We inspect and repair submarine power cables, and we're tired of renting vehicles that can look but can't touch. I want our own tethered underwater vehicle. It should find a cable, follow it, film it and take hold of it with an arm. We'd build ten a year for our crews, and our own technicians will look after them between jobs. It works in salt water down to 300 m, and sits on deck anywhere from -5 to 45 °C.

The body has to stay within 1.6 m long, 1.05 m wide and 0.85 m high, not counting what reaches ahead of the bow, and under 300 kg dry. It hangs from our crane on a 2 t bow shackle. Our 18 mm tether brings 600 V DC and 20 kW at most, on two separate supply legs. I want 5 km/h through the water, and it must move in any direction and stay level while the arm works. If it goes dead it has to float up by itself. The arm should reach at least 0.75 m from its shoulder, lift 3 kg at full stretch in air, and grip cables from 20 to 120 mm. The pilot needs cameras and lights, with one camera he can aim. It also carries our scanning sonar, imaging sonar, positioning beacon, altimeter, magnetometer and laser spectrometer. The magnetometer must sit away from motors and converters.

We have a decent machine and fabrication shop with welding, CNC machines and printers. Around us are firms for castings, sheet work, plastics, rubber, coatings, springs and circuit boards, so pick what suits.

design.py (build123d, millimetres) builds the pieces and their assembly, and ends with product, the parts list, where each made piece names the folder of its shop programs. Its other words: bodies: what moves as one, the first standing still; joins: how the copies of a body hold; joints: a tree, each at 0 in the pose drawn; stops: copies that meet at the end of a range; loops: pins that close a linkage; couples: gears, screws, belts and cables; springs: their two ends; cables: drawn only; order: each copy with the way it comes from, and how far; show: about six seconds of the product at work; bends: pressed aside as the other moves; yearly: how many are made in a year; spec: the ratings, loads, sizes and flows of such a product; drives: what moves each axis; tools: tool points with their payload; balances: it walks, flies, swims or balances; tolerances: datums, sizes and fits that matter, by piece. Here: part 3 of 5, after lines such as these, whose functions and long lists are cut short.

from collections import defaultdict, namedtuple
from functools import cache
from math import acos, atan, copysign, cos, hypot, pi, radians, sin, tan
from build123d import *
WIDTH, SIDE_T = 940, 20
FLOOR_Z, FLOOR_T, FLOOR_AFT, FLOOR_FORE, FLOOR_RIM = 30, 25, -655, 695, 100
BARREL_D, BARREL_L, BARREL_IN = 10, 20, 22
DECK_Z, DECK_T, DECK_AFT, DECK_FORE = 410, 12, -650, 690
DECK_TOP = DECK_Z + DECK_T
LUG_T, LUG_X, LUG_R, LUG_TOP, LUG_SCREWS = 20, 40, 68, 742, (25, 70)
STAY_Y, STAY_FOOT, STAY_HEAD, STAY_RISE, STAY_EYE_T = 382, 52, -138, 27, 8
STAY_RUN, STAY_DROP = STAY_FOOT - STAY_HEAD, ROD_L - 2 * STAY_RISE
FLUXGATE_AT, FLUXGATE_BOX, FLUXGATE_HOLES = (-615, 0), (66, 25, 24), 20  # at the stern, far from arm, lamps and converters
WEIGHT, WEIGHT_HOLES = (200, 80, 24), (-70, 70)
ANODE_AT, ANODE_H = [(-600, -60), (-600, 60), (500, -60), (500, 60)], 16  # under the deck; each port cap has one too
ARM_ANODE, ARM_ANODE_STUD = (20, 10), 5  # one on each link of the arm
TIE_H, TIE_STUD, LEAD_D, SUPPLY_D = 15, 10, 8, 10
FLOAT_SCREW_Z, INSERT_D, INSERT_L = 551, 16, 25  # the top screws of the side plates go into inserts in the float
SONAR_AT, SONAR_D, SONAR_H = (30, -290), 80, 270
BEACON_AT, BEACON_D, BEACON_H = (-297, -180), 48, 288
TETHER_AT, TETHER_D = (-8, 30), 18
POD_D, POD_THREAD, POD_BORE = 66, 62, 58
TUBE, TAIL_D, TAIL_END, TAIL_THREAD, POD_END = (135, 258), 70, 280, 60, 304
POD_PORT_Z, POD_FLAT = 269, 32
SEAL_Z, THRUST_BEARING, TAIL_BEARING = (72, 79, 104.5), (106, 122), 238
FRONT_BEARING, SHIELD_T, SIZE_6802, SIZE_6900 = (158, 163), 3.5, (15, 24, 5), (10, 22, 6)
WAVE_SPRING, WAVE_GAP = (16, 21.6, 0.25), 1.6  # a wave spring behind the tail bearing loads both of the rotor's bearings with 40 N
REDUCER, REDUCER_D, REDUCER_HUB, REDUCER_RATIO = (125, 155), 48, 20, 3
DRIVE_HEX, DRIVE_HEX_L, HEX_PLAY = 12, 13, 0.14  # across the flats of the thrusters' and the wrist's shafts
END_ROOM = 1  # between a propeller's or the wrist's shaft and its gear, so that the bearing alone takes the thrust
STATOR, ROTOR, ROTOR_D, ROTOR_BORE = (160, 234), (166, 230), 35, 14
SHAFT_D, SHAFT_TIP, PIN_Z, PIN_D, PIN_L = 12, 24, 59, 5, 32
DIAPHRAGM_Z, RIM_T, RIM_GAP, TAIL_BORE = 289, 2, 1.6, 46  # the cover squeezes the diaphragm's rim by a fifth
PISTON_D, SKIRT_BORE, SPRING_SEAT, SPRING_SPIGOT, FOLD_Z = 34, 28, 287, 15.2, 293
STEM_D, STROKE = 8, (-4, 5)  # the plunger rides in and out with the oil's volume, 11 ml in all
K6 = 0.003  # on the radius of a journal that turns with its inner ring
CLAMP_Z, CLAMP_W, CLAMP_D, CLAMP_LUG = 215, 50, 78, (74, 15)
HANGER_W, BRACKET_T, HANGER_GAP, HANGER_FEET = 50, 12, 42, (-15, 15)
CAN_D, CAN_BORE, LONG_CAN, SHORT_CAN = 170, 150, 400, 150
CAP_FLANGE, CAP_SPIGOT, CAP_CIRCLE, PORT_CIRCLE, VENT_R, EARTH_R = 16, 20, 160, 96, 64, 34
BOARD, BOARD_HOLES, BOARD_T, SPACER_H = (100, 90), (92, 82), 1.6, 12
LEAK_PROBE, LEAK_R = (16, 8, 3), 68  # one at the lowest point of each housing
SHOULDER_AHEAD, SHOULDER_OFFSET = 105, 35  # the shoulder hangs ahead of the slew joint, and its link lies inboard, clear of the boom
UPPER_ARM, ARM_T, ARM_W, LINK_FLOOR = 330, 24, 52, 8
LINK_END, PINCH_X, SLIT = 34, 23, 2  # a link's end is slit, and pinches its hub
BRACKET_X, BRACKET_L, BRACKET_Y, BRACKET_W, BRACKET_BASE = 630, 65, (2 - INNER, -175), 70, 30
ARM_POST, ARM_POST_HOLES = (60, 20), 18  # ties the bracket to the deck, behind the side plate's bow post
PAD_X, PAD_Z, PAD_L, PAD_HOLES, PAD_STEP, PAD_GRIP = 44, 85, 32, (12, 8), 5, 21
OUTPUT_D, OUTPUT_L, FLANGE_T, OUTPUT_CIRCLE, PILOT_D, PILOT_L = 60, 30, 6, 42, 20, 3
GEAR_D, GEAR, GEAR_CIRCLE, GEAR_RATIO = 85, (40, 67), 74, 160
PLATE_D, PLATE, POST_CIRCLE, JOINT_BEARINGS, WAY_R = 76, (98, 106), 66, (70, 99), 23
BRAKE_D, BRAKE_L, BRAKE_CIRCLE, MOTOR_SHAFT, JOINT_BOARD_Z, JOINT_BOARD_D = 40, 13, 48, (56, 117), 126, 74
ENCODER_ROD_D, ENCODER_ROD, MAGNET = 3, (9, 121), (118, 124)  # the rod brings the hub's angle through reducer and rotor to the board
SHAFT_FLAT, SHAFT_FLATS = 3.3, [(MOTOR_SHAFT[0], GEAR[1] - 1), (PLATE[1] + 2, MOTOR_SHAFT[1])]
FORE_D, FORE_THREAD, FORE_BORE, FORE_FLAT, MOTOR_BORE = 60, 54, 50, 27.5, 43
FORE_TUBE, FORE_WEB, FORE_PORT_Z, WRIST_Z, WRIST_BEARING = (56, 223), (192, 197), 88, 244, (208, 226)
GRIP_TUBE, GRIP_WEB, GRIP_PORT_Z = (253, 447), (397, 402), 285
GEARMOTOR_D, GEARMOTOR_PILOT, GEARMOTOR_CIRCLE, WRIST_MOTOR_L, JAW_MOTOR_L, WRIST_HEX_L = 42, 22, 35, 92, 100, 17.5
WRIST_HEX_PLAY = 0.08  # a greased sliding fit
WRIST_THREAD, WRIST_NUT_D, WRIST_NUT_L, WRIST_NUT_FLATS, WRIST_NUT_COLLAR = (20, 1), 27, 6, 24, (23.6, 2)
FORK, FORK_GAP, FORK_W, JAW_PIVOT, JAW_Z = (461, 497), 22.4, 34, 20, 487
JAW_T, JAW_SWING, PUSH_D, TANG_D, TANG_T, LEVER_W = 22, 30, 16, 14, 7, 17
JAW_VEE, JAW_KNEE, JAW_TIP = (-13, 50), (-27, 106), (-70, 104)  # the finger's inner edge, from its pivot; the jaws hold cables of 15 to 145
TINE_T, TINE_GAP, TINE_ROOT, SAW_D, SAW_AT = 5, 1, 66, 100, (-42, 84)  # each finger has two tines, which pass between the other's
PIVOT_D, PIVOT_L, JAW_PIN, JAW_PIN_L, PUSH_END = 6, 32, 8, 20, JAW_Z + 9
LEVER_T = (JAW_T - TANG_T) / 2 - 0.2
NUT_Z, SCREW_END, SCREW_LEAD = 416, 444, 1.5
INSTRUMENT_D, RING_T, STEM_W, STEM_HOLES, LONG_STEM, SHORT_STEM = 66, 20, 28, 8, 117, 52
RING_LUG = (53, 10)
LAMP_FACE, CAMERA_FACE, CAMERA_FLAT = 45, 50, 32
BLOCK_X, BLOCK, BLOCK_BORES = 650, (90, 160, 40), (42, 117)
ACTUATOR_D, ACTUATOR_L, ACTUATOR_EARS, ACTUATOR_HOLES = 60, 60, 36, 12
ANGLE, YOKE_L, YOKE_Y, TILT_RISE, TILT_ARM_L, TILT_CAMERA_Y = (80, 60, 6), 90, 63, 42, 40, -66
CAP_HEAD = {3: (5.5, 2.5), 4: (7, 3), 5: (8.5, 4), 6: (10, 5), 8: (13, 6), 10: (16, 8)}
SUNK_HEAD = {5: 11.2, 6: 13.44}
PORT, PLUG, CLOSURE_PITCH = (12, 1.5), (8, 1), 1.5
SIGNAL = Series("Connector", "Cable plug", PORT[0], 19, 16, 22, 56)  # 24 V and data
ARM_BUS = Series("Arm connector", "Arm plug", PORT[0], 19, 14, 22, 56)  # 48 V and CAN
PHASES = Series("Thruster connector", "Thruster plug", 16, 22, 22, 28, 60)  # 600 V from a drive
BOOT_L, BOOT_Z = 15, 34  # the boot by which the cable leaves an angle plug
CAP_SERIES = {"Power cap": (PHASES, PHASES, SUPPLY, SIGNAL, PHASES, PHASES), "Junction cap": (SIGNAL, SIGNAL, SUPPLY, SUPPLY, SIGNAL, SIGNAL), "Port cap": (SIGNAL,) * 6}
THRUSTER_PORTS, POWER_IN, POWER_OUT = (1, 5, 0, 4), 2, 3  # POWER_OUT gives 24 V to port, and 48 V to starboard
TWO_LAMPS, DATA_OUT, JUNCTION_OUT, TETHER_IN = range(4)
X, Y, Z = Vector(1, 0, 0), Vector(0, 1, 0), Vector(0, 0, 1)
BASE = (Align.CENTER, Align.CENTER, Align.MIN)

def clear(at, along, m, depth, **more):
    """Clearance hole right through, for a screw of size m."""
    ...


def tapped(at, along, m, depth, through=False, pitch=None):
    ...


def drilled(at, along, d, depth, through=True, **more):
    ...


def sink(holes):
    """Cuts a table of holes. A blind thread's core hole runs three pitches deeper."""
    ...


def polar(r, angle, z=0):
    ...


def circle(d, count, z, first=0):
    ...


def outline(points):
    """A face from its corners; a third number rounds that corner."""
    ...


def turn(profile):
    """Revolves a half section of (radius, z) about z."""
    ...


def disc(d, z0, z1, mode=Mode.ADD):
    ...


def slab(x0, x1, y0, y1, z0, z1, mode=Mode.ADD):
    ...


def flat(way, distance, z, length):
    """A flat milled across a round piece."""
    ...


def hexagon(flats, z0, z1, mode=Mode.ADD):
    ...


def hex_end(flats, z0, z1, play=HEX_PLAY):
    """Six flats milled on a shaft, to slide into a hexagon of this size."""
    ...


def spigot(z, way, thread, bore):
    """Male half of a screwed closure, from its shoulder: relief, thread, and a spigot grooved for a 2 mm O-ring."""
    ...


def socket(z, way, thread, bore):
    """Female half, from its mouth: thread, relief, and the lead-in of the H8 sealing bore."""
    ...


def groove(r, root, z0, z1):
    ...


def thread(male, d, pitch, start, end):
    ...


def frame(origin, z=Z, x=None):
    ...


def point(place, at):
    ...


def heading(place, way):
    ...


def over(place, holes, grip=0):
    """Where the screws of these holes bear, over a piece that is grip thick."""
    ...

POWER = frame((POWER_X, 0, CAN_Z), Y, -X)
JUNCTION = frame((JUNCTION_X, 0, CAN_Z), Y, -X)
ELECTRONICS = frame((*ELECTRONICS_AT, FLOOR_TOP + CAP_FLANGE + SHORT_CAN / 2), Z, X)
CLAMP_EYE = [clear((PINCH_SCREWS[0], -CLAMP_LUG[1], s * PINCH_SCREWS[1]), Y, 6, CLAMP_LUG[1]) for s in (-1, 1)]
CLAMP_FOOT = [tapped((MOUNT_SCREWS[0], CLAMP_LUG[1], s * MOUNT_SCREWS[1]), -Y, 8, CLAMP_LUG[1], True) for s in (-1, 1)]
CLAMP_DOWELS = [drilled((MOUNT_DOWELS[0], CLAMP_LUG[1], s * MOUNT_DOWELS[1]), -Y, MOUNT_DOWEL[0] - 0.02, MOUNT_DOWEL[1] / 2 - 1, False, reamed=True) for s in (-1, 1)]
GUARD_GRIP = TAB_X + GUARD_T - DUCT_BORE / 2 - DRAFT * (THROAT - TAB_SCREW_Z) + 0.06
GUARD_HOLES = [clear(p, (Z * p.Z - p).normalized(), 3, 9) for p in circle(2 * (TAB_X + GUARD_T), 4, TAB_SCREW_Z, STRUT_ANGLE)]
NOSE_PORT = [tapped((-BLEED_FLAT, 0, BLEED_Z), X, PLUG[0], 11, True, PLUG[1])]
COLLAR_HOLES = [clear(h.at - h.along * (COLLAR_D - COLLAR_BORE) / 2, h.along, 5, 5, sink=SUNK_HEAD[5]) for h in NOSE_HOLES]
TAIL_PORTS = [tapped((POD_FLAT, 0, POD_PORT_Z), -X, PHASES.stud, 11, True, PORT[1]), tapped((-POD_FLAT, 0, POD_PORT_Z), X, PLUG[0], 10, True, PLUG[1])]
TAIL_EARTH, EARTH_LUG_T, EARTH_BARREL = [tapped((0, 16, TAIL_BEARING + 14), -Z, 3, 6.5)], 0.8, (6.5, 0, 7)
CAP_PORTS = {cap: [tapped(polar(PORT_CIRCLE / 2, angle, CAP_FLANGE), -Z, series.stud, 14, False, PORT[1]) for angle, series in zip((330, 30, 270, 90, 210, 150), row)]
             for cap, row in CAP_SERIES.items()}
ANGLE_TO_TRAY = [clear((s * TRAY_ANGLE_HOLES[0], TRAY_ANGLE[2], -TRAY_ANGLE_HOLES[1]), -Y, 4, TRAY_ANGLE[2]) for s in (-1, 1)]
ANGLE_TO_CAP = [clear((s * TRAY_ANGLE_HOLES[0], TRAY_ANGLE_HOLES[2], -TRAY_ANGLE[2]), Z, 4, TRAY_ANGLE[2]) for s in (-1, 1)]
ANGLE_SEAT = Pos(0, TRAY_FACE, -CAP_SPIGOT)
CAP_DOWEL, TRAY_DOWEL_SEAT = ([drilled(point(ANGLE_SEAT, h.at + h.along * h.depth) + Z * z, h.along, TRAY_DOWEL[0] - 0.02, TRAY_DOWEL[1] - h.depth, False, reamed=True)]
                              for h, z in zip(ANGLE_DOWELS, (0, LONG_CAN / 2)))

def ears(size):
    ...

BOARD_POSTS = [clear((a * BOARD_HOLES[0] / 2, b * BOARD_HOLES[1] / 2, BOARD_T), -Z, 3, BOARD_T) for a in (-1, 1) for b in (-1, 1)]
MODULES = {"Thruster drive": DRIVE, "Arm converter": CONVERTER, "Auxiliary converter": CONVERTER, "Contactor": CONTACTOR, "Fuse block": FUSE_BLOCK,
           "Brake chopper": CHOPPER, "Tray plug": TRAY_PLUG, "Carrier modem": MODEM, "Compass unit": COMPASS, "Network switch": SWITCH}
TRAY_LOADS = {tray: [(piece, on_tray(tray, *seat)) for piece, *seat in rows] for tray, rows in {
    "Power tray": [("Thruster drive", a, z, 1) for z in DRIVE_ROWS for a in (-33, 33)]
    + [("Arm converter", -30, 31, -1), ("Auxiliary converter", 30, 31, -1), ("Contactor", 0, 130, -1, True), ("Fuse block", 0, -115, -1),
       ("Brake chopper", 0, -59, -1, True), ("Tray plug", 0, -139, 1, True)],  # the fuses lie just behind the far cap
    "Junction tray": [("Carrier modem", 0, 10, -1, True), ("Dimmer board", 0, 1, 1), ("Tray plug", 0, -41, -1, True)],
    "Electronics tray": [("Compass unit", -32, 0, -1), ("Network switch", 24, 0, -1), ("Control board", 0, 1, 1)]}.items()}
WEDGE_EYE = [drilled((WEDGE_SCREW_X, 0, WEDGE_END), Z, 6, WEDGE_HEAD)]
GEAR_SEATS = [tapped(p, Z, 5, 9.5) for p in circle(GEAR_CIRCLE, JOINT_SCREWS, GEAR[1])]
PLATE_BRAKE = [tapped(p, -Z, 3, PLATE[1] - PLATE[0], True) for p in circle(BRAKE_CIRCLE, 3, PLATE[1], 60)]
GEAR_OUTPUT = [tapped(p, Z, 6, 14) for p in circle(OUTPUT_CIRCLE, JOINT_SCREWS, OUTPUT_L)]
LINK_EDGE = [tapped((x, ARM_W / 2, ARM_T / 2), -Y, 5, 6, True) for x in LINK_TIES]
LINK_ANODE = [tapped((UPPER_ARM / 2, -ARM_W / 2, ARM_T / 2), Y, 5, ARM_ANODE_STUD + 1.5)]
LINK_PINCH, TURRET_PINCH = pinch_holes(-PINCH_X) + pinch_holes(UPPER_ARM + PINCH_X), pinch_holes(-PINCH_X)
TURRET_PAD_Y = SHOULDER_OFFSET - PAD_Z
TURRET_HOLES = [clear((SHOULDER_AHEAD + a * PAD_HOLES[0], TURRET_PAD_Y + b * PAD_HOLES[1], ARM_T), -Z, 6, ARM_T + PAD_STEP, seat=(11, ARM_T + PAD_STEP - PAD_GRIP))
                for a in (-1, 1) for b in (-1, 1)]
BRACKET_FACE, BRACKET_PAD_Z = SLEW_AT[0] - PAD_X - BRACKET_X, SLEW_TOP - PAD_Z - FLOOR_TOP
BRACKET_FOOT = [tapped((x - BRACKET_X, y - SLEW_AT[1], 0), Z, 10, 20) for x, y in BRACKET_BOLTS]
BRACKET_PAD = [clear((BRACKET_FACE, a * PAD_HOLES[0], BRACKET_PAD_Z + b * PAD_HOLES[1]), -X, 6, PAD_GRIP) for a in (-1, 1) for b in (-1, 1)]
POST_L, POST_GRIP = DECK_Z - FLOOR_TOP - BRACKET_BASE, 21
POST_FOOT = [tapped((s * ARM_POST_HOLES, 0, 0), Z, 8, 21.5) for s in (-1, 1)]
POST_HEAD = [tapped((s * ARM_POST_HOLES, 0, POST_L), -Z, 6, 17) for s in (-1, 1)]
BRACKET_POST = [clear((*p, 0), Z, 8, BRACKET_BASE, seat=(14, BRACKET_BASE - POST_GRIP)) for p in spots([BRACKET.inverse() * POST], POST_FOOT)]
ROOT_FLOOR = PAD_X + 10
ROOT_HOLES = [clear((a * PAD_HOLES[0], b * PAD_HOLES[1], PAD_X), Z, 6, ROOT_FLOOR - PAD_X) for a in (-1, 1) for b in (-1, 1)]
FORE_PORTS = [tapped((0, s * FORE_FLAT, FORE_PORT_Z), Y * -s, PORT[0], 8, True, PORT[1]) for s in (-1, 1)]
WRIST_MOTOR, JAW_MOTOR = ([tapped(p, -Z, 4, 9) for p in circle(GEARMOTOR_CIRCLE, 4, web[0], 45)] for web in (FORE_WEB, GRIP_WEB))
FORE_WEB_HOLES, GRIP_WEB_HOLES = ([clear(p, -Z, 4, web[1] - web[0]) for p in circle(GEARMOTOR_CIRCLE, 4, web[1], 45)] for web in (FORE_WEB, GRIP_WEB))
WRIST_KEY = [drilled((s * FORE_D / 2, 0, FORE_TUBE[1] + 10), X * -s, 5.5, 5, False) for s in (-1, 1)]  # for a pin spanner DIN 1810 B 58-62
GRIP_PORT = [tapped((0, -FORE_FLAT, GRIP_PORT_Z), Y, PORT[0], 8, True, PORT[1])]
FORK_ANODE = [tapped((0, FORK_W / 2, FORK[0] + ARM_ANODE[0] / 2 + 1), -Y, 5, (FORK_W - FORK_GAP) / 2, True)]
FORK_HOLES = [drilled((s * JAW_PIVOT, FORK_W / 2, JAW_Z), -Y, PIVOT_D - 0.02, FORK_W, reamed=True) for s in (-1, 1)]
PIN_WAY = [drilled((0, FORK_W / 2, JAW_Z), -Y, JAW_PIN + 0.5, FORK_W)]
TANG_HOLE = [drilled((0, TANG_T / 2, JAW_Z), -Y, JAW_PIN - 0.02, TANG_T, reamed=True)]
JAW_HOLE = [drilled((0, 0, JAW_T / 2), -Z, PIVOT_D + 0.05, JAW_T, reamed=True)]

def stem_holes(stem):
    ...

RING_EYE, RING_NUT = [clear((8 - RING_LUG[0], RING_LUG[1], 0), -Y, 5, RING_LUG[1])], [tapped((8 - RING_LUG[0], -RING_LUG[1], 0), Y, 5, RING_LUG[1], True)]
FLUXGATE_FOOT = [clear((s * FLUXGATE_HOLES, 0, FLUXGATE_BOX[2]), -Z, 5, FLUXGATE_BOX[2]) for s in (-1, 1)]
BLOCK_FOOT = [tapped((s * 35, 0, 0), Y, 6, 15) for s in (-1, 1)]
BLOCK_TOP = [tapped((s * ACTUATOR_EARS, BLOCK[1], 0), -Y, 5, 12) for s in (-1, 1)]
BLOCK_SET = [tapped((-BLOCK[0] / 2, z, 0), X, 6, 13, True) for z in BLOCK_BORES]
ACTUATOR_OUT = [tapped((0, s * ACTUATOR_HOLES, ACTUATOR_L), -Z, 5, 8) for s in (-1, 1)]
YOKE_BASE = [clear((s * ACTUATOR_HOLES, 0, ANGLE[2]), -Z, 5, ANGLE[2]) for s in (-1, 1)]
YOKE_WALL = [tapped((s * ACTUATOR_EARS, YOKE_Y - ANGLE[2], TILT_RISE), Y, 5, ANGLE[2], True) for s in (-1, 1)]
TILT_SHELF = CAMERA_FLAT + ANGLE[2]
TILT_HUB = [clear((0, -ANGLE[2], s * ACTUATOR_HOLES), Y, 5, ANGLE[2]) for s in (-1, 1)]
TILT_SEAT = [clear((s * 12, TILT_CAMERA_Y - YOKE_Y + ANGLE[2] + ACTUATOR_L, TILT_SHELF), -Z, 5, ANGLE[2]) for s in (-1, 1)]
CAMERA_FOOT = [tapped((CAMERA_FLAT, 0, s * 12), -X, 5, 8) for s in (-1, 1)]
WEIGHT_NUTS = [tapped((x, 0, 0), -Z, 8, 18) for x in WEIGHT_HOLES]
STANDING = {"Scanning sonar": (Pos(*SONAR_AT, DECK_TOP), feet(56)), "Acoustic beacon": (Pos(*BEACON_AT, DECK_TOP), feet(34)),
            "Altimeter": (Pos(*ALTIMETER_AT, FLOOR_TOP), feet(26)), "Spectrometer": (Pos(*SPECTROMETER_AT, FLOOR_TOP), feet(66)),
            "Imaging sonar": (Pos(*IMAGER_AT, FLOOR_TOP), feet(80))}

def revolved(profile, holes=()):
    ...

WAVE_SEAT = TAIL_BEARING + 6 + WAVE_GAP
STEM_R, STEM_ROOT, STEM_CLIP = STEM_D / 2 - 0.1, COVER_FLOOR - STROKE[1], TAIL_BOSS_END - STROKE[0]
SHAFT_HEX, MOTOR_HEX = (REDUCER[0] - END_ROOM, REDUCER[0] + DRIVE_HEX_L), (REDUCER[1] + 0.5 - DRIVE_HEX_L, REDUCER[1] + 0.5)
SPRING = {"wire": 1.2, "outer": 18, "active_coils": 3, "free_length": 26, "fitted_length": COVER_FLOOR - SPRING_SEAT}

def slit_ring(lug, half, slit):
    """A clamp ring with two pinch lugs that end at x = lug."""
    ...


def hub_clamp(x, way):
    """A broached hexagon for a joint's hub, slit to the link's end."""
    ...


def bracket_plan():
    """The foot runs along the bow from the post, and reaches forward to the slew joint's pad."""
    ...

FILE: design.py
def make_arm_bracket():
    low, high = BRACKET_PAD_Z - PAD_L / 2, BRACKET_PAD_Z + PAD_L / 2
    with BuildPart() as part:
        extrude(bracket_plan(), high)
        slab(0, BRACKET_FACE - PAD_GRIP, -WIDTH, WIDTH, BRACKET_BASE, high, Mode.SUBTRACT)
        slab(BRACKET_FACE - PAD_STEP, BRACKET_FACE, -WIDTH, WIDTH, 0, low, Mode.SUBTRACT)
        sink(BRACKET_FOOT + BRACKET_POST + BRACKET_PAD)
    return part.part


def make_arm_post():
    with BuildPart() as part:
        Box(*ARM_POST, POST_L, align=BASE)
        sink(POST_FOOT + POST_HEAD)
    return part.part


TURRET_PAD = (SHOULDER_AHEAD - 24, SHOULDER_AHEAD + 24, TURRET_PAD_Y - PAD_L / 2, TURRET_PAD_Y + PAD_L / 2)


def make_turret():
    aft, fore, outboard, inboard = TURRET_PAD
    with BuildPart() as part:
        extrude(Plane.XY.offset(-PAD_STEP) * outline([(-LINK_END, -ARM_W / 2, 3), (0, -ARM_W / 2, 30), (aft - 12, outboard, 20), (fore, outboard, 3), (fore, inboard + 12, 12),
                                                      (25, ARM_W / 2, 30), (-LINK_END, ARM_W / 2, 3)]), PAD_STEP + ARM_T)
        slab(-ARM_W, aft, -WIDTH, WIDTH, -PAD_STEP, 0, Mode.SUBTRACT)  # what stays keys into the shoulder's pad
        slab(aft, fore, inboard, WIDTH, -PAD_STEP, 0, Mode.SUBTRACT)
        hub_clamp(0, -1)
        sink(TURRET_HOLES + TURRET_PINCH)
    return part.part


def make_upper_arm():
    with BuildPart() as part:
        with BuildSketch(), Locations((UPPER_ARM / 2, 0)):
            RectangleRounded(UPPER_ARM + 2 * LINK_END, ARM_W, 3)
        extrude(amount=ARM_T)
        with BuildSketch(Plane.XY.offset(ARM_T)):  # free-flooding pockets
            with Locations((UPPER_ARM / 2, 0)), GridLocations(140, 0, 2, 1):
                RectangleRounded(126, ARM_W - 12, 10)
        extrude(amount=LINK_FLOOR - ARM_T, mode=Mode.SUBTRACT)
        hub_clamp(0, -1)
        hub_clamp(UPPER_ARM, 1)
        sink(LINK_EDGE + LINK_ANODE + LINK_PINCH)
    return part.part


def fore_tube(ends, web):
    """A tube with a screwed closure at each end and a web that carries a gearmotor."""
    r, eye = FORE_BORE / 2, GEARMOTOR_PILOT / 2 + 0.02
    return ([(FORE_D / 2, ends[0]), (FORE_D / 2, ends[1])] + socket(ends[1], -1, FORE_THREAD, FORE_BORE)
            + [(r, web[1]), (eye, web[1]), (eye, web[0]), (MOTOR_BORE / 2, web[0]), (MOTOR_BORE / 2, ends[0] + 22), (MOTOR_BORE / 2 + 1, ends[0] + 21), (r, ends[0] + 21)]
            + socket(ends[0], 1, FORE_THREAD, FORE_BORE)[::-1])


ROOT = ([(0, PAD_X), (FORE_D / 2 - 1, PAD_X), (FORE_D / 2, PAD_X + 1), (FORE_D / 2, FORE_TUBE[0])] + spigot(FORE_TUBE[0], 1, FORE_THREAD, FORE_BORE)
        + [(21, FORE_TUBE[0] + 20), (21, ROOT_FLOOR), (0, ROOT_FLOOR)])
FOREARM_TUBE, GRIPPER_TUBE = fore_tube(FORE_TUBE, FORE_WEB), fore_tube(GRIP_TUBE, GRIP_WEB)
WRIST_SEAT = WRIST_BEARING[1]

WRIST_NOSE = (spigot(FORE_TUBE[1], -1, FORE_THREAD, FORE_BORE)[::-1] + [(FORE_D / 2, FORE_TUBE[1]), (FORE_D / 2, WRIST_Z - 1), (FORE_D / 2 - 1, WRIST_Z), (18, WRIST_Z),
              (17.5, WRIST_Z - 1), (17.5, WRIST_SEAT + 3), (12.25, WRIST_SEAT + 3), (12.25, WRIST_SEAT + 0.5), (16, WRIST_SEAT + 0.5), (16, WRIST_SEAT), (18.5, WRIST_SEAT)]
              + groove(18.5, 19.5, WRIST_BEARING[0], WRIST_BEARING[0] - 1.6) + [(18.5, FORE_TUBE[1] - 19.5), (19, FORE_TUBE[1] - 20)])
WRIST_STUB, WRIST_CUP, WRIST_CORE = FORE_WEB[1] + 0.5 + END_ROOM, WRIST_Z + 6, (16, WRIST_SEAT + 2)
WRIST_HEX = (WRIST_STUB, WRIST_STUB + WRIST_HEX_L + 1)
WRIST_PILOT = [drilled(Z * WRIST_STUB, Z, DRIVE_HEX, WRIST_HEX_L + 5, False)]  # runs on past the hexagon, for the broach's chips
WRIST_RELIEF = (WRIST_BEARING[0] - 1.2, WRIST_BEARING[0] + 0.8)  # ends under the bearing, so that the nut bears on the ring alone
WRIST_SHAFT = ([(0, WRIST_STUB), (9.2, WRIST_STUB), (WRIST_THREAD[0] / 2, WRIST_STUB + 0.8)] + groove(WRIST_THREAD[0] / 2, 9.2, *WRIST_RELIEF)[:3]
               + [(10 + K6, WRIST_RELIEF[1]), (10 + K6, WRIST_SEAT), (11.4, WRIST_SEAT), (12, WRIST_SEAT + 1.5), (12, WRIST_Z + 1), (FORE_D / 2 - 1, WRIST_Z + 1), (FORE_D / 2, WRIST_Z + 2), (FORE_D / 2, GRIP_TUBE[0])]
               + spigot(GRIP_TUBE[0], 1, FORE_THREAD, FORE_BORE) + [(21, GRIP_TUBE[0] + 20), (21, WRIST_CUP), (WRIST_CORE[0] / 2, WRIST_CUP), (WRIST_CORE[0] / 2, WRIST_CORE[1]), (0, WRIST_CORE[1])])
WRIST_NUT_Z = (WRIST_BEARING[0] - WRIST_NUT_L, WRIST_BEARING[0])
WRIST_NUT_STEP = WRIST_NUT_Z[1] - WRIST_NUT_COLLAR[1]
WRIST_NUT = [(WRIST_THREAD[0] / 2, WRIST_NUT_Z[0]), (WRIST_NUT_D / 2 - 0.5, WRIST_NUT_Z[0]), (WRIST_NUT_D / 2, WRIST_NUT_Z[0] + 0.5), (WRIST_NUT_D / 2, WRIST_NUT_STEP),
             (WRIST_NUT_COLLAR[0] / 2, WRIST_NUT_STEP), (WRIST_NUT_COLLAR[0] / 2, WRIST_NUT_Z[1]), (WRIST_THREAD[0] / 2, WRIST_NUT_Z[1])]
ROD_SEAL_Z = GRIP_TUBE[1] + 3
GRIPPER_HEAD = (spigot(GRIP_TUBE[1], -1, FORE_THREAD, FORE_BORE)[::-1] + [(FORE_D / 2, GRIP_TUBE[1]), (FORE_D / 2, FORK[1] - 3), (FORE_D / 2 - 3, FORK[1]), (PUSH_D / 2 + 0.03, FORK[1])]
                + groove(PUSH_D / 2 + 0.03, PUSH_D / 2 + 1.6, ROD_SEAL_Z + 2.7, ROD_SEAL_Z) + [(PUSH_D / 2 + 0.03, GRIP_TUBE[1] - 5), (10, GRIP_TUBE[1] - 7), (10, GRIP_TUBE[1] - 20)])
# A cone leads the rod's O-ring on; the tang's shoulders lie inside the ring's bore.
TANG_Z, SCREW_ROOM = JAW_Z - 16, SCREW_END + 14
PUSH_ROD = [(6, NUT_Z + 10), (PUSH_D / 2, NUT_Z + 10), (PUSH_D / 2, TANG_Z - 4), (TANG_D / 2, TANG_Z - 1), (TANG_D / 2, PUSH_END - 1), (TANG_D / 2 - 1, PUSH_END), (0, PUSH_END),
            (0, SCREW_ROOM), (5.5, SCREW_ROOM), (5.5, NUT_Z + 20), (6, NUT_Z + 20)]


def make_forearm_root():
    with BuildPart() as part:
        turn(ROOT)
        for s in (-1, 1):  # tongue that keys into the elbow's pad
            slab(-FORE_D, FORE_D, s * PAD_L / 2, s * FORE_D, PAD_X, PAD_X + PAD_STEP, Mode.SUBTRACT)
        sink(ROOT_HOLES)
    return part.part


def ported_tube(profile, ports, holes):
    with BuildPart() as part:
        turn(profile)
        for port in ports:
            flat(-port.along, FORE_FLAT, port.at.Z, 23)
        sink(ports + holes)
    return part.part


def make_forearm_tube():
    return ported_tube(FOREARM_TUBE, FORE_PORTS, FORE_WEB_HOLES)


def make_wrist_nose():
    return revolved(WRIST_NOSE, WRIST_KEY)


def make_wrist_shaft():
    with BuildPart() as part:
        turn(WRIST_SHAFT)
        sink(WRIST_PILOT)
        hexagon(DRIVE_HEX, *WRIST_HEX, Mode.SUBTRACT)  # takes the gearmotor's shaft
    return part.part


def make_wrist_nut():
    with BuildPart() as part:
        turn(WRIST_NUT)
        hexagon(WRIST_NUT_FLATS, *WRIST_NUT_Z, Mode.INTERSECT)
    return part.part


def make_gripper_tube():
    return ported_tube(GRIPPER_TUBE, GRIP_PORT, GRIP_WEB_HOLES)


def make_gripper_head():
    with BuildPart() as part:
        turn(GRIPPER_HEAD)
        slab(-FORE_D, FORE_D, -FORK_GAP / 2, FORK_GAP / 2, *FORK, Mode.SUBTRACT)
        for s in (-1, 1):
            slab(-FORE_D, FORE_D, s * FORK_W / 2, s * FORE_D, *FORK, Mode.SUBTRACT)
        sink(FORK_HOLES + PIN_WAY + FORK_ANODE)
    return part.part


def make_push_rod():
    with BuildPart() as part:
        turn(PUSH_ROD)
        for s in (-1, 1):
            slab(-PUSH_D, PUSH_D, s * TANG_T / 2, s * PUSH_D, TANG_Z, PUSH_END, Mode.SUBTRACT)
        sink(TANG_HOLE)
    return part.part


TINE_SLOT, TINE_TOP = (TINE_T - JAW_T / 2, TINE_GAP / 2), JAW_T / 2 - TINE_T - TINE_GAP


def make_jaw():
    """A hooked finger, as it stands when shut, with a slotted lever on one side of the push rod."""
    lever, reach = 180 + JAW_SWING, JAW_PIVOT / cos(radians(JAW_SWING))
    (_, vee), (knee_x, knee_y), (tip_x, tip_y) = JAW_VEE, JAW_KNEE, JAW_TIP
    finger = outline([(-8, -8, 7.5), (8, -8, 7.5), (8, vee + 10, 60), (knee_x + 15, knee_y + 14, 28), (tip_x, tip_y + 8, 3), (tip_x, tip_y, 2), (knee_x, knee_y, 15),
                      (*JAW_VEE, 8), (0.5 - JAW_PIVOT, 22, 3), (-8, 15, 3)])
    with BuildPart() as part:
        extrude(Plane.XY.offset(-JAW_T / 2) * finger, JAW_T)
        slab(2 * tip_x, JAW_PIVOT, TINE_ROOT, 2 * tip_y, TINE_TOP, JAW_T, Mode.SUBTRACT)
        with BuildSketch(Plane.XY.offset(TINE_SLOT[0])), Locations((SAW_AT[0] - SAW_D / 2, SAW_AT[1])):  # a disc cutter runs in from the hollow side
            SlotCenterToCenter(SAW_D, SAW_D)
        extrude(amount=TINE_SLOT[1] - TINE_SLOT[0], mode=Mode.SUBTRACT)
        with BuildSketch(Plane.XY.offset(-JAW_T / 2)) as plan:
            add(finger)
            Rectangle(JAW_T * 4, 2 * vee - 40, mode=Mode.INTERSECT)
            with Locations(polar(reach / 2, lever)):
                SlotCenterToCenter(reach, LEVER_W, rotation=lever)
            fillet(plan.vertices().sort_by_distance((-8, 5, 0))[0], 3)
            with Locations(polar((reach + JAW_PIVOT) / 2, lever)):
                SlotCenterToCenter(reach - JAW_PIVOT + 1, JAW_PIN + 0.1, rotation=lever, mode=Mode.SUBTRACT)
        extrude(amount=LEVER_T)
        sink(JAW_HOLE)
    return part.part


# ================= Instrument mounts =================
def instrument_clamp(stem):
    with BuildPart() as part:
        with BuildSketch() as plan:
            add(slit_ring(-RING_LUG[0], RING_LUG[1], 2))
            add(outline([(POD_D / 2 + 1, -STEM_W / 2), (stem, -STEM_W / 2), (stem, STEM_W / 2), (POD_D / 2 + 1, STEM_W / 2)]))
            fillet([v for v in plan.vertices() if abs(hypot(v.X, v.Y) - CLAMP_D / 2) < 0.01 and v.X > 0 and abs(abs(v.Y) - STEM_W / 2) < 0.01], 6.5)
        extrude(amount=RING_T / 2, both=True)
        sink(stem_holes(stem) + RING_EYE + RING_NUT)
    return part.part


def make_long_clamp():
    return instrument_clamp(LONG_STEM)


def make_short_clamp():
    return instrument_clamp(SHORT_STEM)


def make_bow_block():
    with BuildPart() as part:
        with BuildSketch():
            RectangleRounded(*BLOCK[:2], 3, align=(Align.CENTER, Align.MIN))
            with Locations([(0, z) for z in BLOCK_BORES]):
                Circle(INSTRUMENT_D / 2 + 0.1, mode=Mode.SUBTRACT)
        extrude(amount=BLOCK[2] / 2, both=True)
        sink(BLOCK_FOOT + BLOCK_TOP + BLOCK_SET)
    return part.part


def make_pan_yoke():
    with BuildPart() as part:
        slab(-YOKE_L / 2, YOKE_L / 2, YOKE_Y - ANGLE[0], YOKE_Y, 0, ANGLE[2])
        slab(-YOKE_L / 2, YOKE_L / 2, YOKE_Y - ANGLE[2], YOKE_Y, 0, ANGLE[1])
        sink(YOKE_BASE + YOKE_WALL)
    return part.part


def make_tilt_arm():
    with BuildPart() as part:
        slab(-TILT_ARM_L / 2, TILT_ARM_L / 2, -ANGLE[0], 0, CAMERA_FLAT, TILT_SHELF)
        slab(-TILT_ARM_L / 2, TILT_ARM_L / 2, -ANGLE[2], 0, TILT_SHELF - ANGLE[1], TILT_SHELF)
        sink(TILT_HUB + TILT_SEAT)
    return part.part


# ================= Bought parts =================
def ring(bore, outside, z0, z1):
    with BuildPart() as part:
        disc(outside, z0, z1)
        if bore:
            disc(bore, z0, z1, Mode.SUBTRACT)
    return part.part


def keyed_ring(outside, z0, z1):
    """A hub with a D-shaped bore for the rotor shaft."""
    with BuildPart() as part:
        add(ring(8.04, outside, z0, z1))
        slab(SHAFT_FLAT + 0.02, 5, -4, 4, z0, z1)
    return part.part


def make_grommet():
    return revolved([(2, PLATE[0]), (3.05, PLATE[0]), (3.05, PLATE[1]), (2, PLATE[1])])


def circlip(bore, outside, z0, z1, gap=0.25):
    with BuildPart() as part:
        add(ring(bore, outside, z0, z1))
        slab(0, outside, -gap * bore / 2, gap * bore / 2, z0, z1, Mode.SUBTRACT)
    return part.part


def o_ring(bore, cord):
    with BuildPart() as part:
        Torus((bore + cord) / 2, cord / 2)
    return part.part


@cache
def screw(standard, m, length):
    r, tip = m / 2, [(0, -length), (0.4 * m, -length), (m / 2, 0.1 * m - length)]
    with BuildPart() as part:
        if standard == "ISO4762":
            head, top, key = CAP_HEAD[m][0] / 2, m, CAP_HEAD[m][1]
            turn(tip + [(r, 0), (head, 0), (head, 0.9 * m), (head - 0.1 * m, m), (0, m)])
        elif standard == "ISO7380":
            head, top, key = {3: 2.85, 6: 5.25}[m], 0.55 * m, 2 * m / 3
            turn(tip + [(r, 0), (head, 0), (head, 0.1 * m), (0.62 * head, top, 0.4 * m), (0, top)])
        elif standard == "ISO10642":
            head, top, key = SUNK_HEAD[m] / 2, 0, m - 2
            turn(tip + [(r, r - head), (head, 0), (0, 0)])
        else:
            top, key = 0, r
            turn(tip + [(r, 0), (0, 0)])
        hexagon(key, top - 0.4 * m, top, Mode.SUBTRACT)
    return part.part


def tapping_screw(d, length):
    with BuildPart() as part:
        turn([(0, -length), (0.1 * d, -length), (d / 2, 0.8 * d - length), (d / 2, 0), (0.95 * d, 0), (0.95 * d, 0.48 * d), (0.62 * d, 0.83 * d), (0, 0.83 * d)])
        for a, b in ((0.5, 0.1), (0.1, 0.5)):
            slab(-a * d, a * d, -b * d, b * d, 0.45 * d, d, Mode.SUBTRACT)
    return part.part


def lock_nut(m, flats, height):
    with BuildPart() as part:
        hexagon(flats, 0, 0.74 * height)
        disc(0.94 * flats, 0.74 * height, height)
        disc(m, 0, height, Mode.SUBTRACT)
    return part.part


BARREL_THREAD = [tapped((0, -BARREL_D / 2, 0), Y, 6, BARREL_D, True)]


def make_barrel_nut():
    with BuildPart() as part:
        Cylinder(BARREL_D / 2, BARREL_L)
        sink(BARREL_THREAD)
    return part.part


def spacer(height, stud):
    """Male-female M3 spacer."""
    with BuildPart() as part:
        hexagon(5, 0, height)
        disc(3, -stud, 0)
        disc(3, height - 6, height, Mode.SUBTRACT)
    return part.part


def spacer_threads(height, stud):
    return [thread(True, 3, 0.5, (0, 0, 0), Z * -stud), thread(False, 3, 0.5, Z * height, Z * (height - 6))]


def connector(series):
    with BuildPart() as part:
        disc(series.stud, -10, 0)
        disc(series.flats - 0.5, 0, 3.5)
        hexagon(series.flats, 3.5, 9)
        disc(series.nose - 2, 9, 10)
        disc(series.nose, 10, 20)
    return part.part


def straight_plug(series):
    nose, r = series.nose / 2, series.sleeve / 2
    return revolved([(nose, 10), (r, 10), (r, 38), (r - 3, 40), (r / 2, series.length), (0, series.length), (0, 20), (nose, 20)])


def angle_plug(series):
    nose, r = series.nose / 2, series.sleeve / 2
    with BuildPart() as part:
        turn([(nose, 10), (r, 10), (r, BOOT_Z + r / 2 + 0.5), (r - 3, BOOT_Z + r / 2 + 4.5), (0, BOOT_Z + r / 2 + 4.5), (0, 20), (nose, 20)])
        with Locations(frame(Z * BOOT_Z, X)):
            Cylinder(r / 2, r + BOOT_L, align=BASE)
    return part.part


def cable_tie(cable):
    r = cable / 2 + 0.1
    with BuildPart() as part:
        disc(5, -TIE_STUD, 0)
        hexagon(8, 0, TIE_H - r - 0.5)
        with Locations(frame(Z * TIE_H, X)):
            Cylinder(r + 1.5, 4.8)
            Cylinder(r, 4.8, mode=Mode.SUBTRACT)
    return part.part


def dowel(d, length):
    return revolved([(0, 0), (0.4 * d, 0), (d / 2, 0.1 * d), (d / 2, length - 0.1 * d), (0.4 * d, length), (0, length)])


INSERT_THREAD = [tapped((0, 0, 0), -Z, 6, 16)]


def make_float_insert():
    return revolved([(0, -INSERT_L), (INSERT_D / 2, -INSERT_L), (INSERT_D / 2, -1), (INSERT_D / 2 - 1, 0), (0, 0)], INSERT_THREAD)


def make_wave_spring():
    """Three waves, whose crests press on the tail bearing's outer ring."""
    bore, outside, strip = WAVE_SPRING
    rise = WAVE_GAP + 0.2 - strip
    rims = [Edge.make_spline([polar(d / 2, a, WAVE_SEAT - rise * (1 + cos(radians(3 * a))) / 2) for a in range(0, 360, 30)], periodic=True) for d in (bore, outside)]
    return Solid.extrude(Face.make_surface_from_curves(*rims), Z * -strip)


def race(size, inner):
    """One ring of a deep-groove ball bearing; the row of balls is drawn with the outer one."""
    bore, outside, width = size
    land, play = bore / 2 + 0.32 * (outside - bore) / 2, 0.1 * (not inner)
    rim = (bore if inner else outside) / 2
    return revolved([(rim, 0), (land + play, 0), *groove(land + play, land + play - 0.6, width / 2 - 1 + play / 2, width / 2 + 1 - play / 2), (land + play, width), (rim, width)])


def make_earth_lug():
    """Serrated ring terminal with its crimp barrel bent up."""
    x, _, top = EARTH_BARREL
    with BuildPart() as part:
        add(ring(3.2, 6.5, 0, EARTH_LUG_T))
        slab(2.5, x, -1.5, 1.5, 0, EARTH_LUG_T)
        with Locations((x, 0, 0)):
            Cylinder(1.8, top, align=BASE)
    return part.part


def make_leak_probe():
    with BuildPart() as part:
        Box(*LEAK_PROBE, align=BASE)
    return part.part


def make_seal_plug():
    with BuildPart() as part:
        disc(PLUG[0], -8, 0)
        disc(13, 0, 4)
        hexagon(4, 1, 4, Mode.SUBTRACT)
    return part.part


def make_depth_sensor():
    with BuildPart() as part:
        disc(PORT[0], -10, 0)
        hexagon(19, 0, 8)
        disc(18, 8, 24)
        disc(3, 18, 24, Mode.SUBTRACT)
    return part.part


def make_diaphragm():
    """Its fold rolls between the plunger and the cover's bore."""
    low, high = (DIAPHRAGM_Z + (RIM_GAP + s * RIM_T) / 2 for s in (-1, 1))
    inner, outer, fold = PISTON_D / 2 + 0.2, TAIL_BORE / 2 - 0.2, FOLD_Z + 2.7
    return revolved([(0, TAIL_END - 1), (inner + 1, TAIL_END - 1), (inner + 1, fold - 1, 1.7), (outer - 1, fold - 1, 1.7), (outer - 1, low), (27, low), (27, high),
                     (outer, high), (outer, fold, 2.7), (inner, fold, 2.7), (inner, TAIL_END), (0, TAIL_END)])


def make_stay():
    """Rigging screw with a swaged rod and an eye at each end."""
    span = hypot(STAY_RUN, STAY_DROP)
    with BuildPart() as part:
        disc(8, 7, span - 7)
        turn([(0, 55), (5, 55), (9, 65), (9, 160), (5, 170), (0, 170)])
        for z in (0, span):
            with Locations(frame(Z * z, Y, X)):
                Cylinder(10, STAY_EYE_T)
                Cylinder(3.2, STAY_EYE_T, mode=Mode.SUBTRACT)
    return part.part


def make_ballast_weight():
    with BuildPart() as part:
        with BuildSketch():
            RectangleRounded(*WEIGHT[:2], 8)
        extrude(amount=-WEIGHT[2])
        sink(WEIGHT_NUTS)
    return part.part


def make_anode():
    return revolved([(3.3, 0), (25, 0), (25, 6), (18, ANODE_H), (3.3, ANODE_H)])


def make_arm_anode():
    r, h = ARM_ANODE[0] / 2, ARM_ANODE[1]
    return revolved([(0, -ARM_ANODE_STUD), (2.5, -ARM_ANODE_STUD), (2.5, 0), (r, 0), (r, h, 3), (0, h)])


def module(size):
    with BuildPart() as part:
        Box(*size, align=BASE)
        Box(size[0], size[1] + 16, 3, align=BASE)
        sink(ears(size))
    return part.part


def make_tether_termination():
    """Potted socket for the tether's strength member, with its bend restrictor."""
    with BuildPart() as part:
        turn([(0, -28), (16, -28), (16, 28), (11, 55), (0, 55)])
        slab(-34, 34, LUG_T / 2 - TETHER_AT[1], LUG_T / 2 - TETHER_AT[1] + 10, -14, 14)
        sink([clear((x, LUG_T / 2 - TETHER_AT[1], 0), Y, 8, 10) for x in (-24, 24)])
    return part.part


def reducer_hub(z0, z1, hex_hole):
    """Carrier or sun wheel of a thruster's planetary gear."""
    with BuildPart() as part:
        disc(REDUCER_HUB, z0, z1)
        hexagon(DRIVE_HEX, *hex_hole, Mode.SUBTRACT)
    return part.part


def make_reducer_carrier():
    return reducer_hub(REDUCER[0], sum(REDUCER) / 2, (REDUCER[0], SHAFT_HEX[1] + 0.5))


def make_reducer_sun():
    return reducer_hub(sum(REDUCER) / 2 + 0.3, REDUCER[1], (MOTOR_HEX[0] - 0.5, REDUCER[1]))


def make_encoder_magnet():
    return revolved([(ENCODER_ROD_D / 2 + 0.02, MAGNET[0]), (4, MAGNET[0]), (4, MAGNET[1]), (0, MAGNET[1]), (0, ENCODER_ROD[1]), (ENCODER_ROD_D / 2 + 0.02, ENCODER_ROD[1])])


def make_gear_case():
    return revolved([(OUTPUT_D / 2 + 0.1, GEAR[0]), (GEAR_D / 2, GEAR[0]), (GEAR_D / 2, GEAR[1]), (OUTPUT_D / 2 + 0.1, GEAR[1])],
                    [clear(h.at, -Z, 5, GEAR[1] - GEAR[0]) for h in GEAR_SEATS])


def make_gear_output():
    pilot, cup = OUTPUT_L + PILOT_L + 0.5, MOTOR_SHAFT[0] - 2
    return revolved([(PILOT_D / 2, OUTPUT_L), (OUTPUT_D / 2, OUTPUT_L), (OUTPUT_D / 2, GEAR[1] - 0.5), (27, GEAR[1] - 0.5), (27, cup), (3, cup), (3, pilot), (PILOT_D / 2, pilot)], GEAR_OUTPUT)


def make_brake():
    top = PLATE[1] + BRAKE_L
    with BuildPart() as part:
        turn([(5.5, PLATE[1]), (BRAKE_D / 2, PLATE[1]), (BRAKE_D / 2, top), (5.5, top), (5.5, top - 3), (15.2, top - 3), (15.2, PLATE[1] + 1.8), (5.5, PLATE[1] + 1.8)])
        with Locations(Z * PLATE[1]), PolarLocations(BRAKE_CIRCLE / 2 - 1.5, 3, 60):
            Box(11, 8, 3, align=BASE)
        sink([clear(h.at, Z, 3, 3) for h in PLATE_BRAKE])
    return part.part


def gearmotor(face, length, shaft, holes):
    r, pilot, bore = GEARMOTOR_D / 2, GEARMOTOR_PILOT / 2, shaft / 2 + 0.05
    return revolved([(0, face - length), (r - 1, face - length), (r - 1, face - 54), (r, face - 54), (r, face), (pilot, face), (pilot, face + 3), (bore, face + 3), (bore, face - 15), (0, face - 15)], holes)


def make_wrist_gearmotor():
    return gearmotor(FORE_WEB[0], WRIST_MOTOR_L, DRIVE_HEX + 2, WRIST_MOTOR)


def make_wrist_motor_shaft():
    with BuildPart() as part:
        disc(DRIVE_HEX + 2, FORE_WEB[0] - 14.9, WRIST_STUB + WRIST_HEX_L)
        hex_end(DRIVE_HEX, WRIST_STUB - END_ROOM, WRIST_STUB + WRIST_HEX_L, WRIST_HEX_PLAY)
    return part.part


def make_jaw_gearmotor():
    return gearmotor(GRIP_WEB[0], JAW_MOTOR_L, 8, JAW_MOTOR)


def make_lead_nut():
    return revolved([(4.05, NUT_Z), (9, NUT_Z), (9, NUT_Z + 10), (6, NUT_Z + 10), (6, NUT_Z + 18), (4.05, NUT_Z + 18)])


def make_actuator_case():
    with BuildPart() as part:
        turn([(0, 0), (ACTUATOR_D / 2, 0), (ACTUATOR_D / 2, ACTUATOR_L - 5, 3), (20.1, ACTUATOR_L - 5), (20.1, ACTUATOR_L - 16), (0, ACTUATOR_L - 16)])
        with BuildSketch():
            SlotCenterToCenter(2 * ACTUATOR_EARS, 14)
        extrude(amount=6)
        sink([clear((s * ACTUATOR_EARS, 0, 0), Z, 5, 6) for s in (-1, 1)])
    return part.part


def make_actuator_output():
    return revolved([(0, ACTUATOR_L - 15.9), (20, ACTUATOR_L - 15.9), (20, ACTUATOR_L), (0, ACTUATOR_L)], ACTUATOR_OUT)


def can_with_window(back, face, shoulder):
    r = INSTRUMENT_D / 2
    return [(0, back - 22), (6, back - 22), (9, back - 10), (9, back), (r, back, shoulder), (r, face - 14), (r + 3, face - 12), (r + 3, face), (27, face), (27, face - 6), (0, face - 6)]


LAMP_TAIL, CAMERA_TAIL = -LAMP_FACE - 22, -CAMERA_FACE - 22


def make_lamp():
    return revolved(can_with_window(-LAMP_FACE, LAMP_FACE, 18))


def make_camera():
    with BuildPart() as part:
        turn(can_with_window(-CAMERA_FACE, CAMERA_FACE, 4))
        flat(X, CAMERA_FLAT, 0, TILT_ARM_L + 4)
        sink(CAMERA_FOOT)
    return part.part


def make_scanning_sonar():
    r = SONAR_D / 2
    return revolved([(0, -DECK_T - 20), (8, -DECK_T - 20), (8, 0), (r, 0), (r, SONAR_H - 32, 8), (r - 19, SONAR_H - 3, 8), (12, SONAR_H), (0, SONAR_H)], STANDING["Scanning sonar"][1])


def make_acoustic_beacon():
    return revolved([(0, -DECK_T - 20), (8, -DECK_T - 20), (8, 0), (BEACON_D / 2, 0), (BEACON_D / 2, BEACON_H, 3), (0, BEACON_H)], STANDING["Acoustic beacon"][1])


def make_altimeter():
    return revolved([(0, -15), (7, -15), (7, 0), (18, 0), (18, 150, 3), (7, 150), (7, 165), (0, 165)], STANDING["Altimeter"][1])


def make_spectrometer():
    return revolved([(0, 2 - FLOOR_T), (12, 2 - FLOOR_T), (20, -10), (20, 0), (45, 0), (45, 180, 4), (9, 180), (9, 205), (0, 205)], STANDING["Spectrometer"][1])


def make_imaging_sonar():
    with BuildPart() as part:
        extrude(outline([(-50, -62, 8), (45, -62, 8), (68, 0, 120), (45, 62, 8), (-50, 62, 8)]), 62)
        with Locations(frame((-50, 0, 31), -X)):
            Cylinder(8, 20, align=BASE)
        sink(STANDING["Imaging sonar"][1])
    return part.part


def make_fluxgate():
    with BuildPart() as part:
        Box(*FLUXGATE_BOX, align=BASE)
        fillet(part.edges().filter_by(Axis.Z), 4)
        sink(FLUXGATE_FOOT)
    return part.part


# ================= Assembly =================
# Each unit below places its pieces in the order in which they are put together.
PLACES, BODIES = defaultdict(list), defaultdict(list, frame=[])
JOINS, JOINTS, COUPLES, DRIVES, LOOPS, STOPS, SPRINGS, BENDS, CABLES = ([] for _ in range(9))

EARTH = "green and yellow plastic"


def fit(piece, place=Location(), body="frame", to=None, by=None):
    """Places one more copy of a piece on a body, joined to another copy if need be, and gives its name."""
    PLACES[piece].append(place)
    name = f"{piece}-{len(PLACES[piece])}"
    BODIES[body].append(name)
    if to:
        JOINS.append([name, to, by])
    return name


def listed(v):
    return [round(c, 4) + 0 for c in Vector(v)]


def put(names, way=None, travel=0):
    step = {"put": [names] if isinstance(names, str) else list(names)}
    return step if way is None else {**step, "from": listed(way), "travel": travel}


def unit(name, steps, way=None, travel=0):
    return [{"group": name, "steps": steps}, put("@" + name, way, travel)]


def fasten(piece, places, body="frame", travel=None):
    """Screws and the like, each from its head's side; those that come the same way share a step."""
    rows = defaultdict(list)
    for place in places:
        rows[tuple(listed(heading(place, Z)))].append(fit(piece, place, body))
    return [put(names, way, travel or SCREWS[piece][2] + 2) for way, names in rows.items()]


def spread(piece, under, places):
    """Fasteners that bear on plastic or foam, each on a washer."""
    thick = WASHERS[under][2]
    return fasten(under, places, travel=SCREWS.get(piece, (0, 0, 20))[2]) + fasten(piece, [p * Pos(Z * thick) for p in places], travel=None if piece in SCREWS else 20)


def bearing(piece, place, case, rotor, shaft, seat=None):
    """The inner ring is tight on its journal; the outer ring slides into an H7 seat, with retaining compound if that seat is named."""
    return [fit(piece + " outer ring", place, case, seat, "glue"), fit(piece + " inner ring", place, rotor, shaft, "press")]


def hinge(name, on, moves, at, axis, limits=None):
    JOINTS.append({"name": name, "type": "hinge", "on": on, "moves": moves, "at": listed(at), "axis": listed(axis), **({"range": limits} if limits else {})})


def plug_in(series, places, body="frame"):
    return fasten(series.connector, places, body, 12)


def plugs(series, places):
    return fasten(series.plug, places, travel=12)


def dowels(piece, place, holes, host):
    """Each is pressed to the floor of its reamed hole."""
    return put([fit(piece, at, to=host, by="press") for at in over(place, holes, -holes[0].depth)], heading(place, -holes[0].along), 12)


def lead(d, *way, body="frame", radius=None, finish="black rubber"):
    """A cable along straight runs with rounded corners; a corner on another body is (body, point)."""
    nodes = [(p[0], Vector(p[1])) if isinstance(p, tuple) and isinstance(p[0], str) else (body, Vector(p)) for p in way]
    runs = [b - a for (_, a), (_, b) in zip(nodes, nodes[1:])]
    bends = [0] + [tan(radians(a.get_angle(b)) / 2) for a, b in zip(runs, runs[1:])] + [0]
    room = [0.96 * run.length / max(bends[k] + bends[k + 1], 1e-6) for k, run in enumerate(runs)]
    through = [[nodes[0][0], listed(nodes[0][1]), listed(runs[0].normalized())]]
    for k, (on, corner) in enumerate(nodes[1:-1], 1):
        back = bends[k] * min(room[k - 1], room[k], radius or 12 * d)
        before, after = runs[k - 1].normalized(), runs[k].normalized()
        marks = [(corner - before * back, before), (corner + after * back, after)] if back > 0.5 else [(corner, after)]
        if (marks[0][0] - Vector(through[-1][1])).length < 2 * d and len(marks) > 1:
            marks = marks[1:]
        elif (marks[0][0] - Vector(through[-1][1])).length < d and len(through) > 1:
            through.pop()
        through += [[on, listed(p), listed(v)] for p, v in marks]
    if (nodes[-1][1] - Vector(through[-1][1])).length < d and len(through) > 1:
        through.pop()
    CABLES.append({"d": d, "finish": finish, "through": through + [[nodes[-1][0], listed(nodes[-1][1]), listed(runs[-1].normalized())]]})


def inside(place, d, *way, **how):
    lead(d, *[point(place, p) for p in way], radius=5 * d, **how)


def tail(port, out=0, series=SIGNAL):
    """A point on the cable that leaves this port's straight plug."""
    return point(port, Z * (series.length + out))


def outlet(plug, out=0, series=ARM_BUS):
    """A point on the cable that leaves this angle plug."""
    return point(plug, (series.sleeve / 2 + BOOT_L + out, 0, BOOT_Z))


def compensator(at, body):
    """A sprung plunger behind a diaphragm keeps the pod's oil 0.1 bar above the sea."""
    fore, seat = heading(at, Z), Z * SPRING_SEAT
    diaphragm, plunger, spring, cover = fit("Diaphragm", at), fit("Plunger", at, body), fit("Plunger spring", at * Pos(seat)), fit("Pod cover", at)
    clip = fit("Stem clip", at * Pos(Z * STEM_CLIP), body, plunger, "snap")
    JOINTS.append({"name": body, "type": "slide", "on": "frame", "moves": body, "at": listed(point(at, Z * POD_END)), "axis": listed(fore), "range": list(STROKE), "holds_by": "load"})
    STOPS.extend({"joint": body, "at": end, "between": [piece, cover]} for end, piece in zip(STROKE, (clip, plunger)))
    SPRINGS.append({"copy": spring, "from": ["frame", listed(point(at, seat + Z * SPRING["fitted_length"]))], "to": [body, listed(point(at, seat))]})
    BENDS.append([diaphragm, plunger])
    return [put(diaphragm, fore, 15), put(plunger, fore, 18), put(spring, fore, 35), put(cover, fore, 40), put(clip, heading(at, -X), 12)]

def thruster(t):
    at, body, motor = t.place, t.name, t.name + " rotor"
    aft, fore = heading(at, -Z), heading(at, Z)
    tube = fit("Pod tube", at)
    nose, pod_tail = fit("Pod nose", at, to=tube, by="glue"), fit("Pod tail", at, to=tube, by="glue")
    shaft, spindle = fit("Propeller shaft", at, body), fit("Motor shaft", at, motor)
    stator, rotor = fit("Thruster stator", at, to=tube, by="glue"), fit("Thruster rotor", at, motor, spindle, "glue")
    gear = [fit("Reducer case", at, to=nose, by="glue"), fit("Reducer carrier", at, body), fit("Reducer sun", at, motor, spindle, "glue")]  # retaining compound
    clamp = fit("Pod clamp", t.clamp, to=tube, by="clamp")
    port, oil = over(at, TAIL_PORTS)
    for turning in (body, motor):
        hinge(turning, "frame", turning, at.position, fore)
    COUPLES.append({"follows": motor, "drive": body, "ratio": REDUCER_RATIO, "between": [gear[2], gear[1]], "unit": True})
    # The motor gives 2.7 N m at 6,900 rpm. At 2,300 rpm the propeller takes 7.5 N m, and gives 580 N.
    DRIVES.append({"joint": body, "by": [stator, rotor], "rated": 7.7, "peak": 11.4, "speed": 13800})
    for p in circle(3, 4, 0, 45):  # three phases, and the Hall sensors' lead
        inside(at, 2, p + (-18, 0, STATOR[1]), p + (-18, 0, POD_PORT_Z - p.X), (POD_FLAT - 10, p.Y, POD_PORT_Z - p.X))
    lug = Pos(TAIL_EARTH[0].at)
    barrel = point(lug, EARTH_BARREL)
    inside(at, 2, barrel, (barrel.X, barrel.Y, POD_PORT_Z), (14, 3.5, POD_PORT_Z), (POD_FLAT - 10, 3.5, POD_PORT_Z), finish=EARTH)
    return [put(nose), put(fit("Pod O-ring", at * Pos(Z * (TUBE[0] + 15.4))), fore, 10), put([fit("Face seal cup", at, to=nose, by="press"), fit("Face seal seat", at)], fore, 85),
            *unit(body + " shaft", [put(shaft), put(bearing("Thrust bearing", at * Pos(Z * THRUST_BEARING[0]), "frame", body, shaft), aft, 100),
                                    put(fit("Bearing shim", at, body), aft, 85), put(fit("Shaft circlip", at, body), aft, 85),
                                    put(fit("Face seal bellows", at, body, shaft, "press"), aft, 85)], fore, 135),
            put(fit("Bore circlip", at), fore, 35), put(gear, fore, 36), put(fit("Motor shield", at, to=nose, by="glue"), fore, 10),
            *unit(motor, [put(spindle), put(rotor, fore, 85), put(bearing("Front bearing", at * Pos(Z * FRONT_BEARING[0]), "frame", motor, spindle), aft, 25),
                          put(bearing("Tail bearing", at * Pos(Z * TAIL_BEARING), "frame", motor, spindle), fore, 10)], fore, 25),
            # The tail is screwed on, and the stator's leads drawn through it, before there is a shaft for them to wind round.
            *unit(body + " motor", [put(tube), put(stator, fore, 100),
                                    *unit(body + " tail", [put(pod_tail), put(fit("Pod O-ring", at * Pos(Z * (TUBE[1] - 15.4))), aft, 10), put(fit("Wave spring", at), aft, 10),
                                                           put(fit("Earth lug", at * lug), fore, 40), *fasten("Earth screw", over(at, TAIL_EARTH, EARTH_LUG_T))], fore, 25)], fore, 115),
            *plug_in(PHASES, [port]), *compensator(at, body.replace("propeller", "plunger")),
            # With the plunger held at mid-stroke, 0.1 l of dielectric oil goes in at the tail and drives the air out at the nose; then both plugs go in
            *fasten("Seal plug", [oil, *over(at, NOSE_PORT)], travel=10),
            *unit(body + " clamp", [put(clamp), dowels("Mount dowel", t.clamp, CLAMP_DOWELS, clamp)], aft, 220), *fasten("Pinch screw", over(t.clamp, CLAMP_EYE)),
            put(fit("Drive pin", at * frame((-PIN_L / 2, 0, PIN_Z), X), body), heading(at, X), PIN_L),
            put(fit("Duct", at), aft, 110), *fasten("Collar screw", over(at, COLLAR_HOLES)),
            put(fit("Right-hand propeller" if t.hand > 0 else "Left-hand propeller", at, body), aft, 70), put(fit("Propeller cone", at, body), aft, 30),
            put(fit("Propeller screw", at * frame(Z * 13, -Z), body, shaft, "glue"), aft, 22),  # the glue is thread lock
            put(fit("Guard", at), aft, 20),
            *fasten("Guard screw", over(at, GUARD_HOLES)),
            *[{**put(fit("Guard nut", at * frame(h.at + h.along * GUARD_GRIP, h.along))),  # in between two spokes
               "path": [listed(heading(at, move)) for move in (h.along * 20, Z.cross(h.along) * 25, Z * -30)]} for h in GUARD_HOLES], *plugs(PHASES, [port])]


def mount(t):
    return fasten("Mount screw", over(t.clamp, CLAMP_FOOT, BRACKET_T))


def flush(holes):
    return fasten("Flush screw", from_above(holes, DECK_TOP))


def cap_places(place, length):
    return [place * frame(Z * end * length / 2, Z * end, X * end) for end in (-1, 1)]


def in_order(ports):
    return sorted(ports, key=lambda p: (round(p.position.X), p.position.Z))


def aimed(port, way):
    """An angle plug on this port, whose cable leaves that way."""
    return frame(port.position, heading(port, Z), way)


POWER_PORTS, JUNCTION_PORTS = ({side: in_order(over(at, CAP_PORTS[cap])) for side, at in zip((-1, 1), cap_places(can, length))}
                               for can, length, cap in ((POWER, LONG_CAN, "Power cap"), (JUNCTION, SHORT_CAN, "Junction cap")))
TOP_PORTS = [cap_places(ELECTRONICS, SHORT_CAN)[1] * Pos(p) for p in circle(PORT_CIRCLE, 6, CAP_FLANGE, 30)]
# On each side: the tether's leg comes down to the junction housing, and a jumper runs on along the floor to the power housing.
SUPPLY_PLUGS = {s: (aimed(JUNCTION_PORTS[s][TETHER_IN], Z), aimed(JUNCTION_PORTS[s][JUNCTION_OUT], -X), aimed(POWER_PORTS[s][POWER_IN], X)) for s in (-1, 1)}


def loaded_tray(name, place, cap, lid):
    """The tray is screwed to its cap, and loaded and wired there."""
    angle, plate = cap * ANGLE_SEAT, fit(name, place)
    steps = [put(fit("Tray angle", angle), heading(cap, -Z), 10), *fasten("Angle screw", over(angle, ANGLE_TO_CAP))]
    if name == "Power tray":
        steps = [dowels("Tray dowel", cap, CAP_DOWEL, lid), *steps, *unit("power tray", [put(plate), dowels("Tray dowel", place, TRAY_DOWEL_SEAT, plate)], heading(cap, -Y), 100)]
    else:
        steps.append(put(plate, heading(cap, -Z), 30))
    steps += fasten("Angle screw", over(angle, ANGLE_TO_TRAY))
    for piece, seat in TRAY_LOADS[name]:
        on = place * seat
        if piece in MODULES:
            way = heading(cap, -Z) if piece == "Carrier modem" else heading(on, Z)  # the modem slides in under the cap's earth lug
            steps += [put(fit(piece, on), way, 10), *fasten("Module screw", over(on, ears(MODULES[piece])))]
        else:
            steps += fasten("Board spacer", [on * Pos(h.at.X, h.at.Y) for h in BOARD_POSTS], travel=8)
            steps += [put(fit(piece, on * Pos(Z * SPACER_H)), heading(on, Z), 10), *fasten("Board screw", over(on * Pos(Z * SPACER_H), BOARD_POSTS))]
    return steps


def wedges(place):
    """They are drawn up by turns, so that both heads end at the same height."""
    seats = [place * Rot(Z=angle) for angle in (0, 180)]
    return [put([fit("Tray wedge", at) for at in seats], heading(place, -Z), LONG_CAN), *fasten("Wedge screw", [p for at in seats for p in over(at, WEDGE_EYE)])]


def sockets(name, side):
    """The connectors on one cap of a housing: their series, their ports, and how their plugs stand."""
    if name == "Electronics":
        return [(SIGNAL, port, port) for port in TOP_PORTS[:-1] if side > 0]
    series = list(CAP_SERIES[name + " cap"])
    if name == "Power":
        ports, turned = POWER_PORTS[side], {POWER_IN: SUPPLY_PLUGS[side][2]}
        series[POWER_OUT] = SIGNAL if side > 0 else ARM_BUS
    else:
        ports, turned = JUNCTION_PORTS[side], dict(zip((TETHER_IN, JUNCTION_OUT), SUPPLY_PLUGS[side]))
    return [(series[k], port, turned.get(k, port)) for k, port in enumerate(ports)]
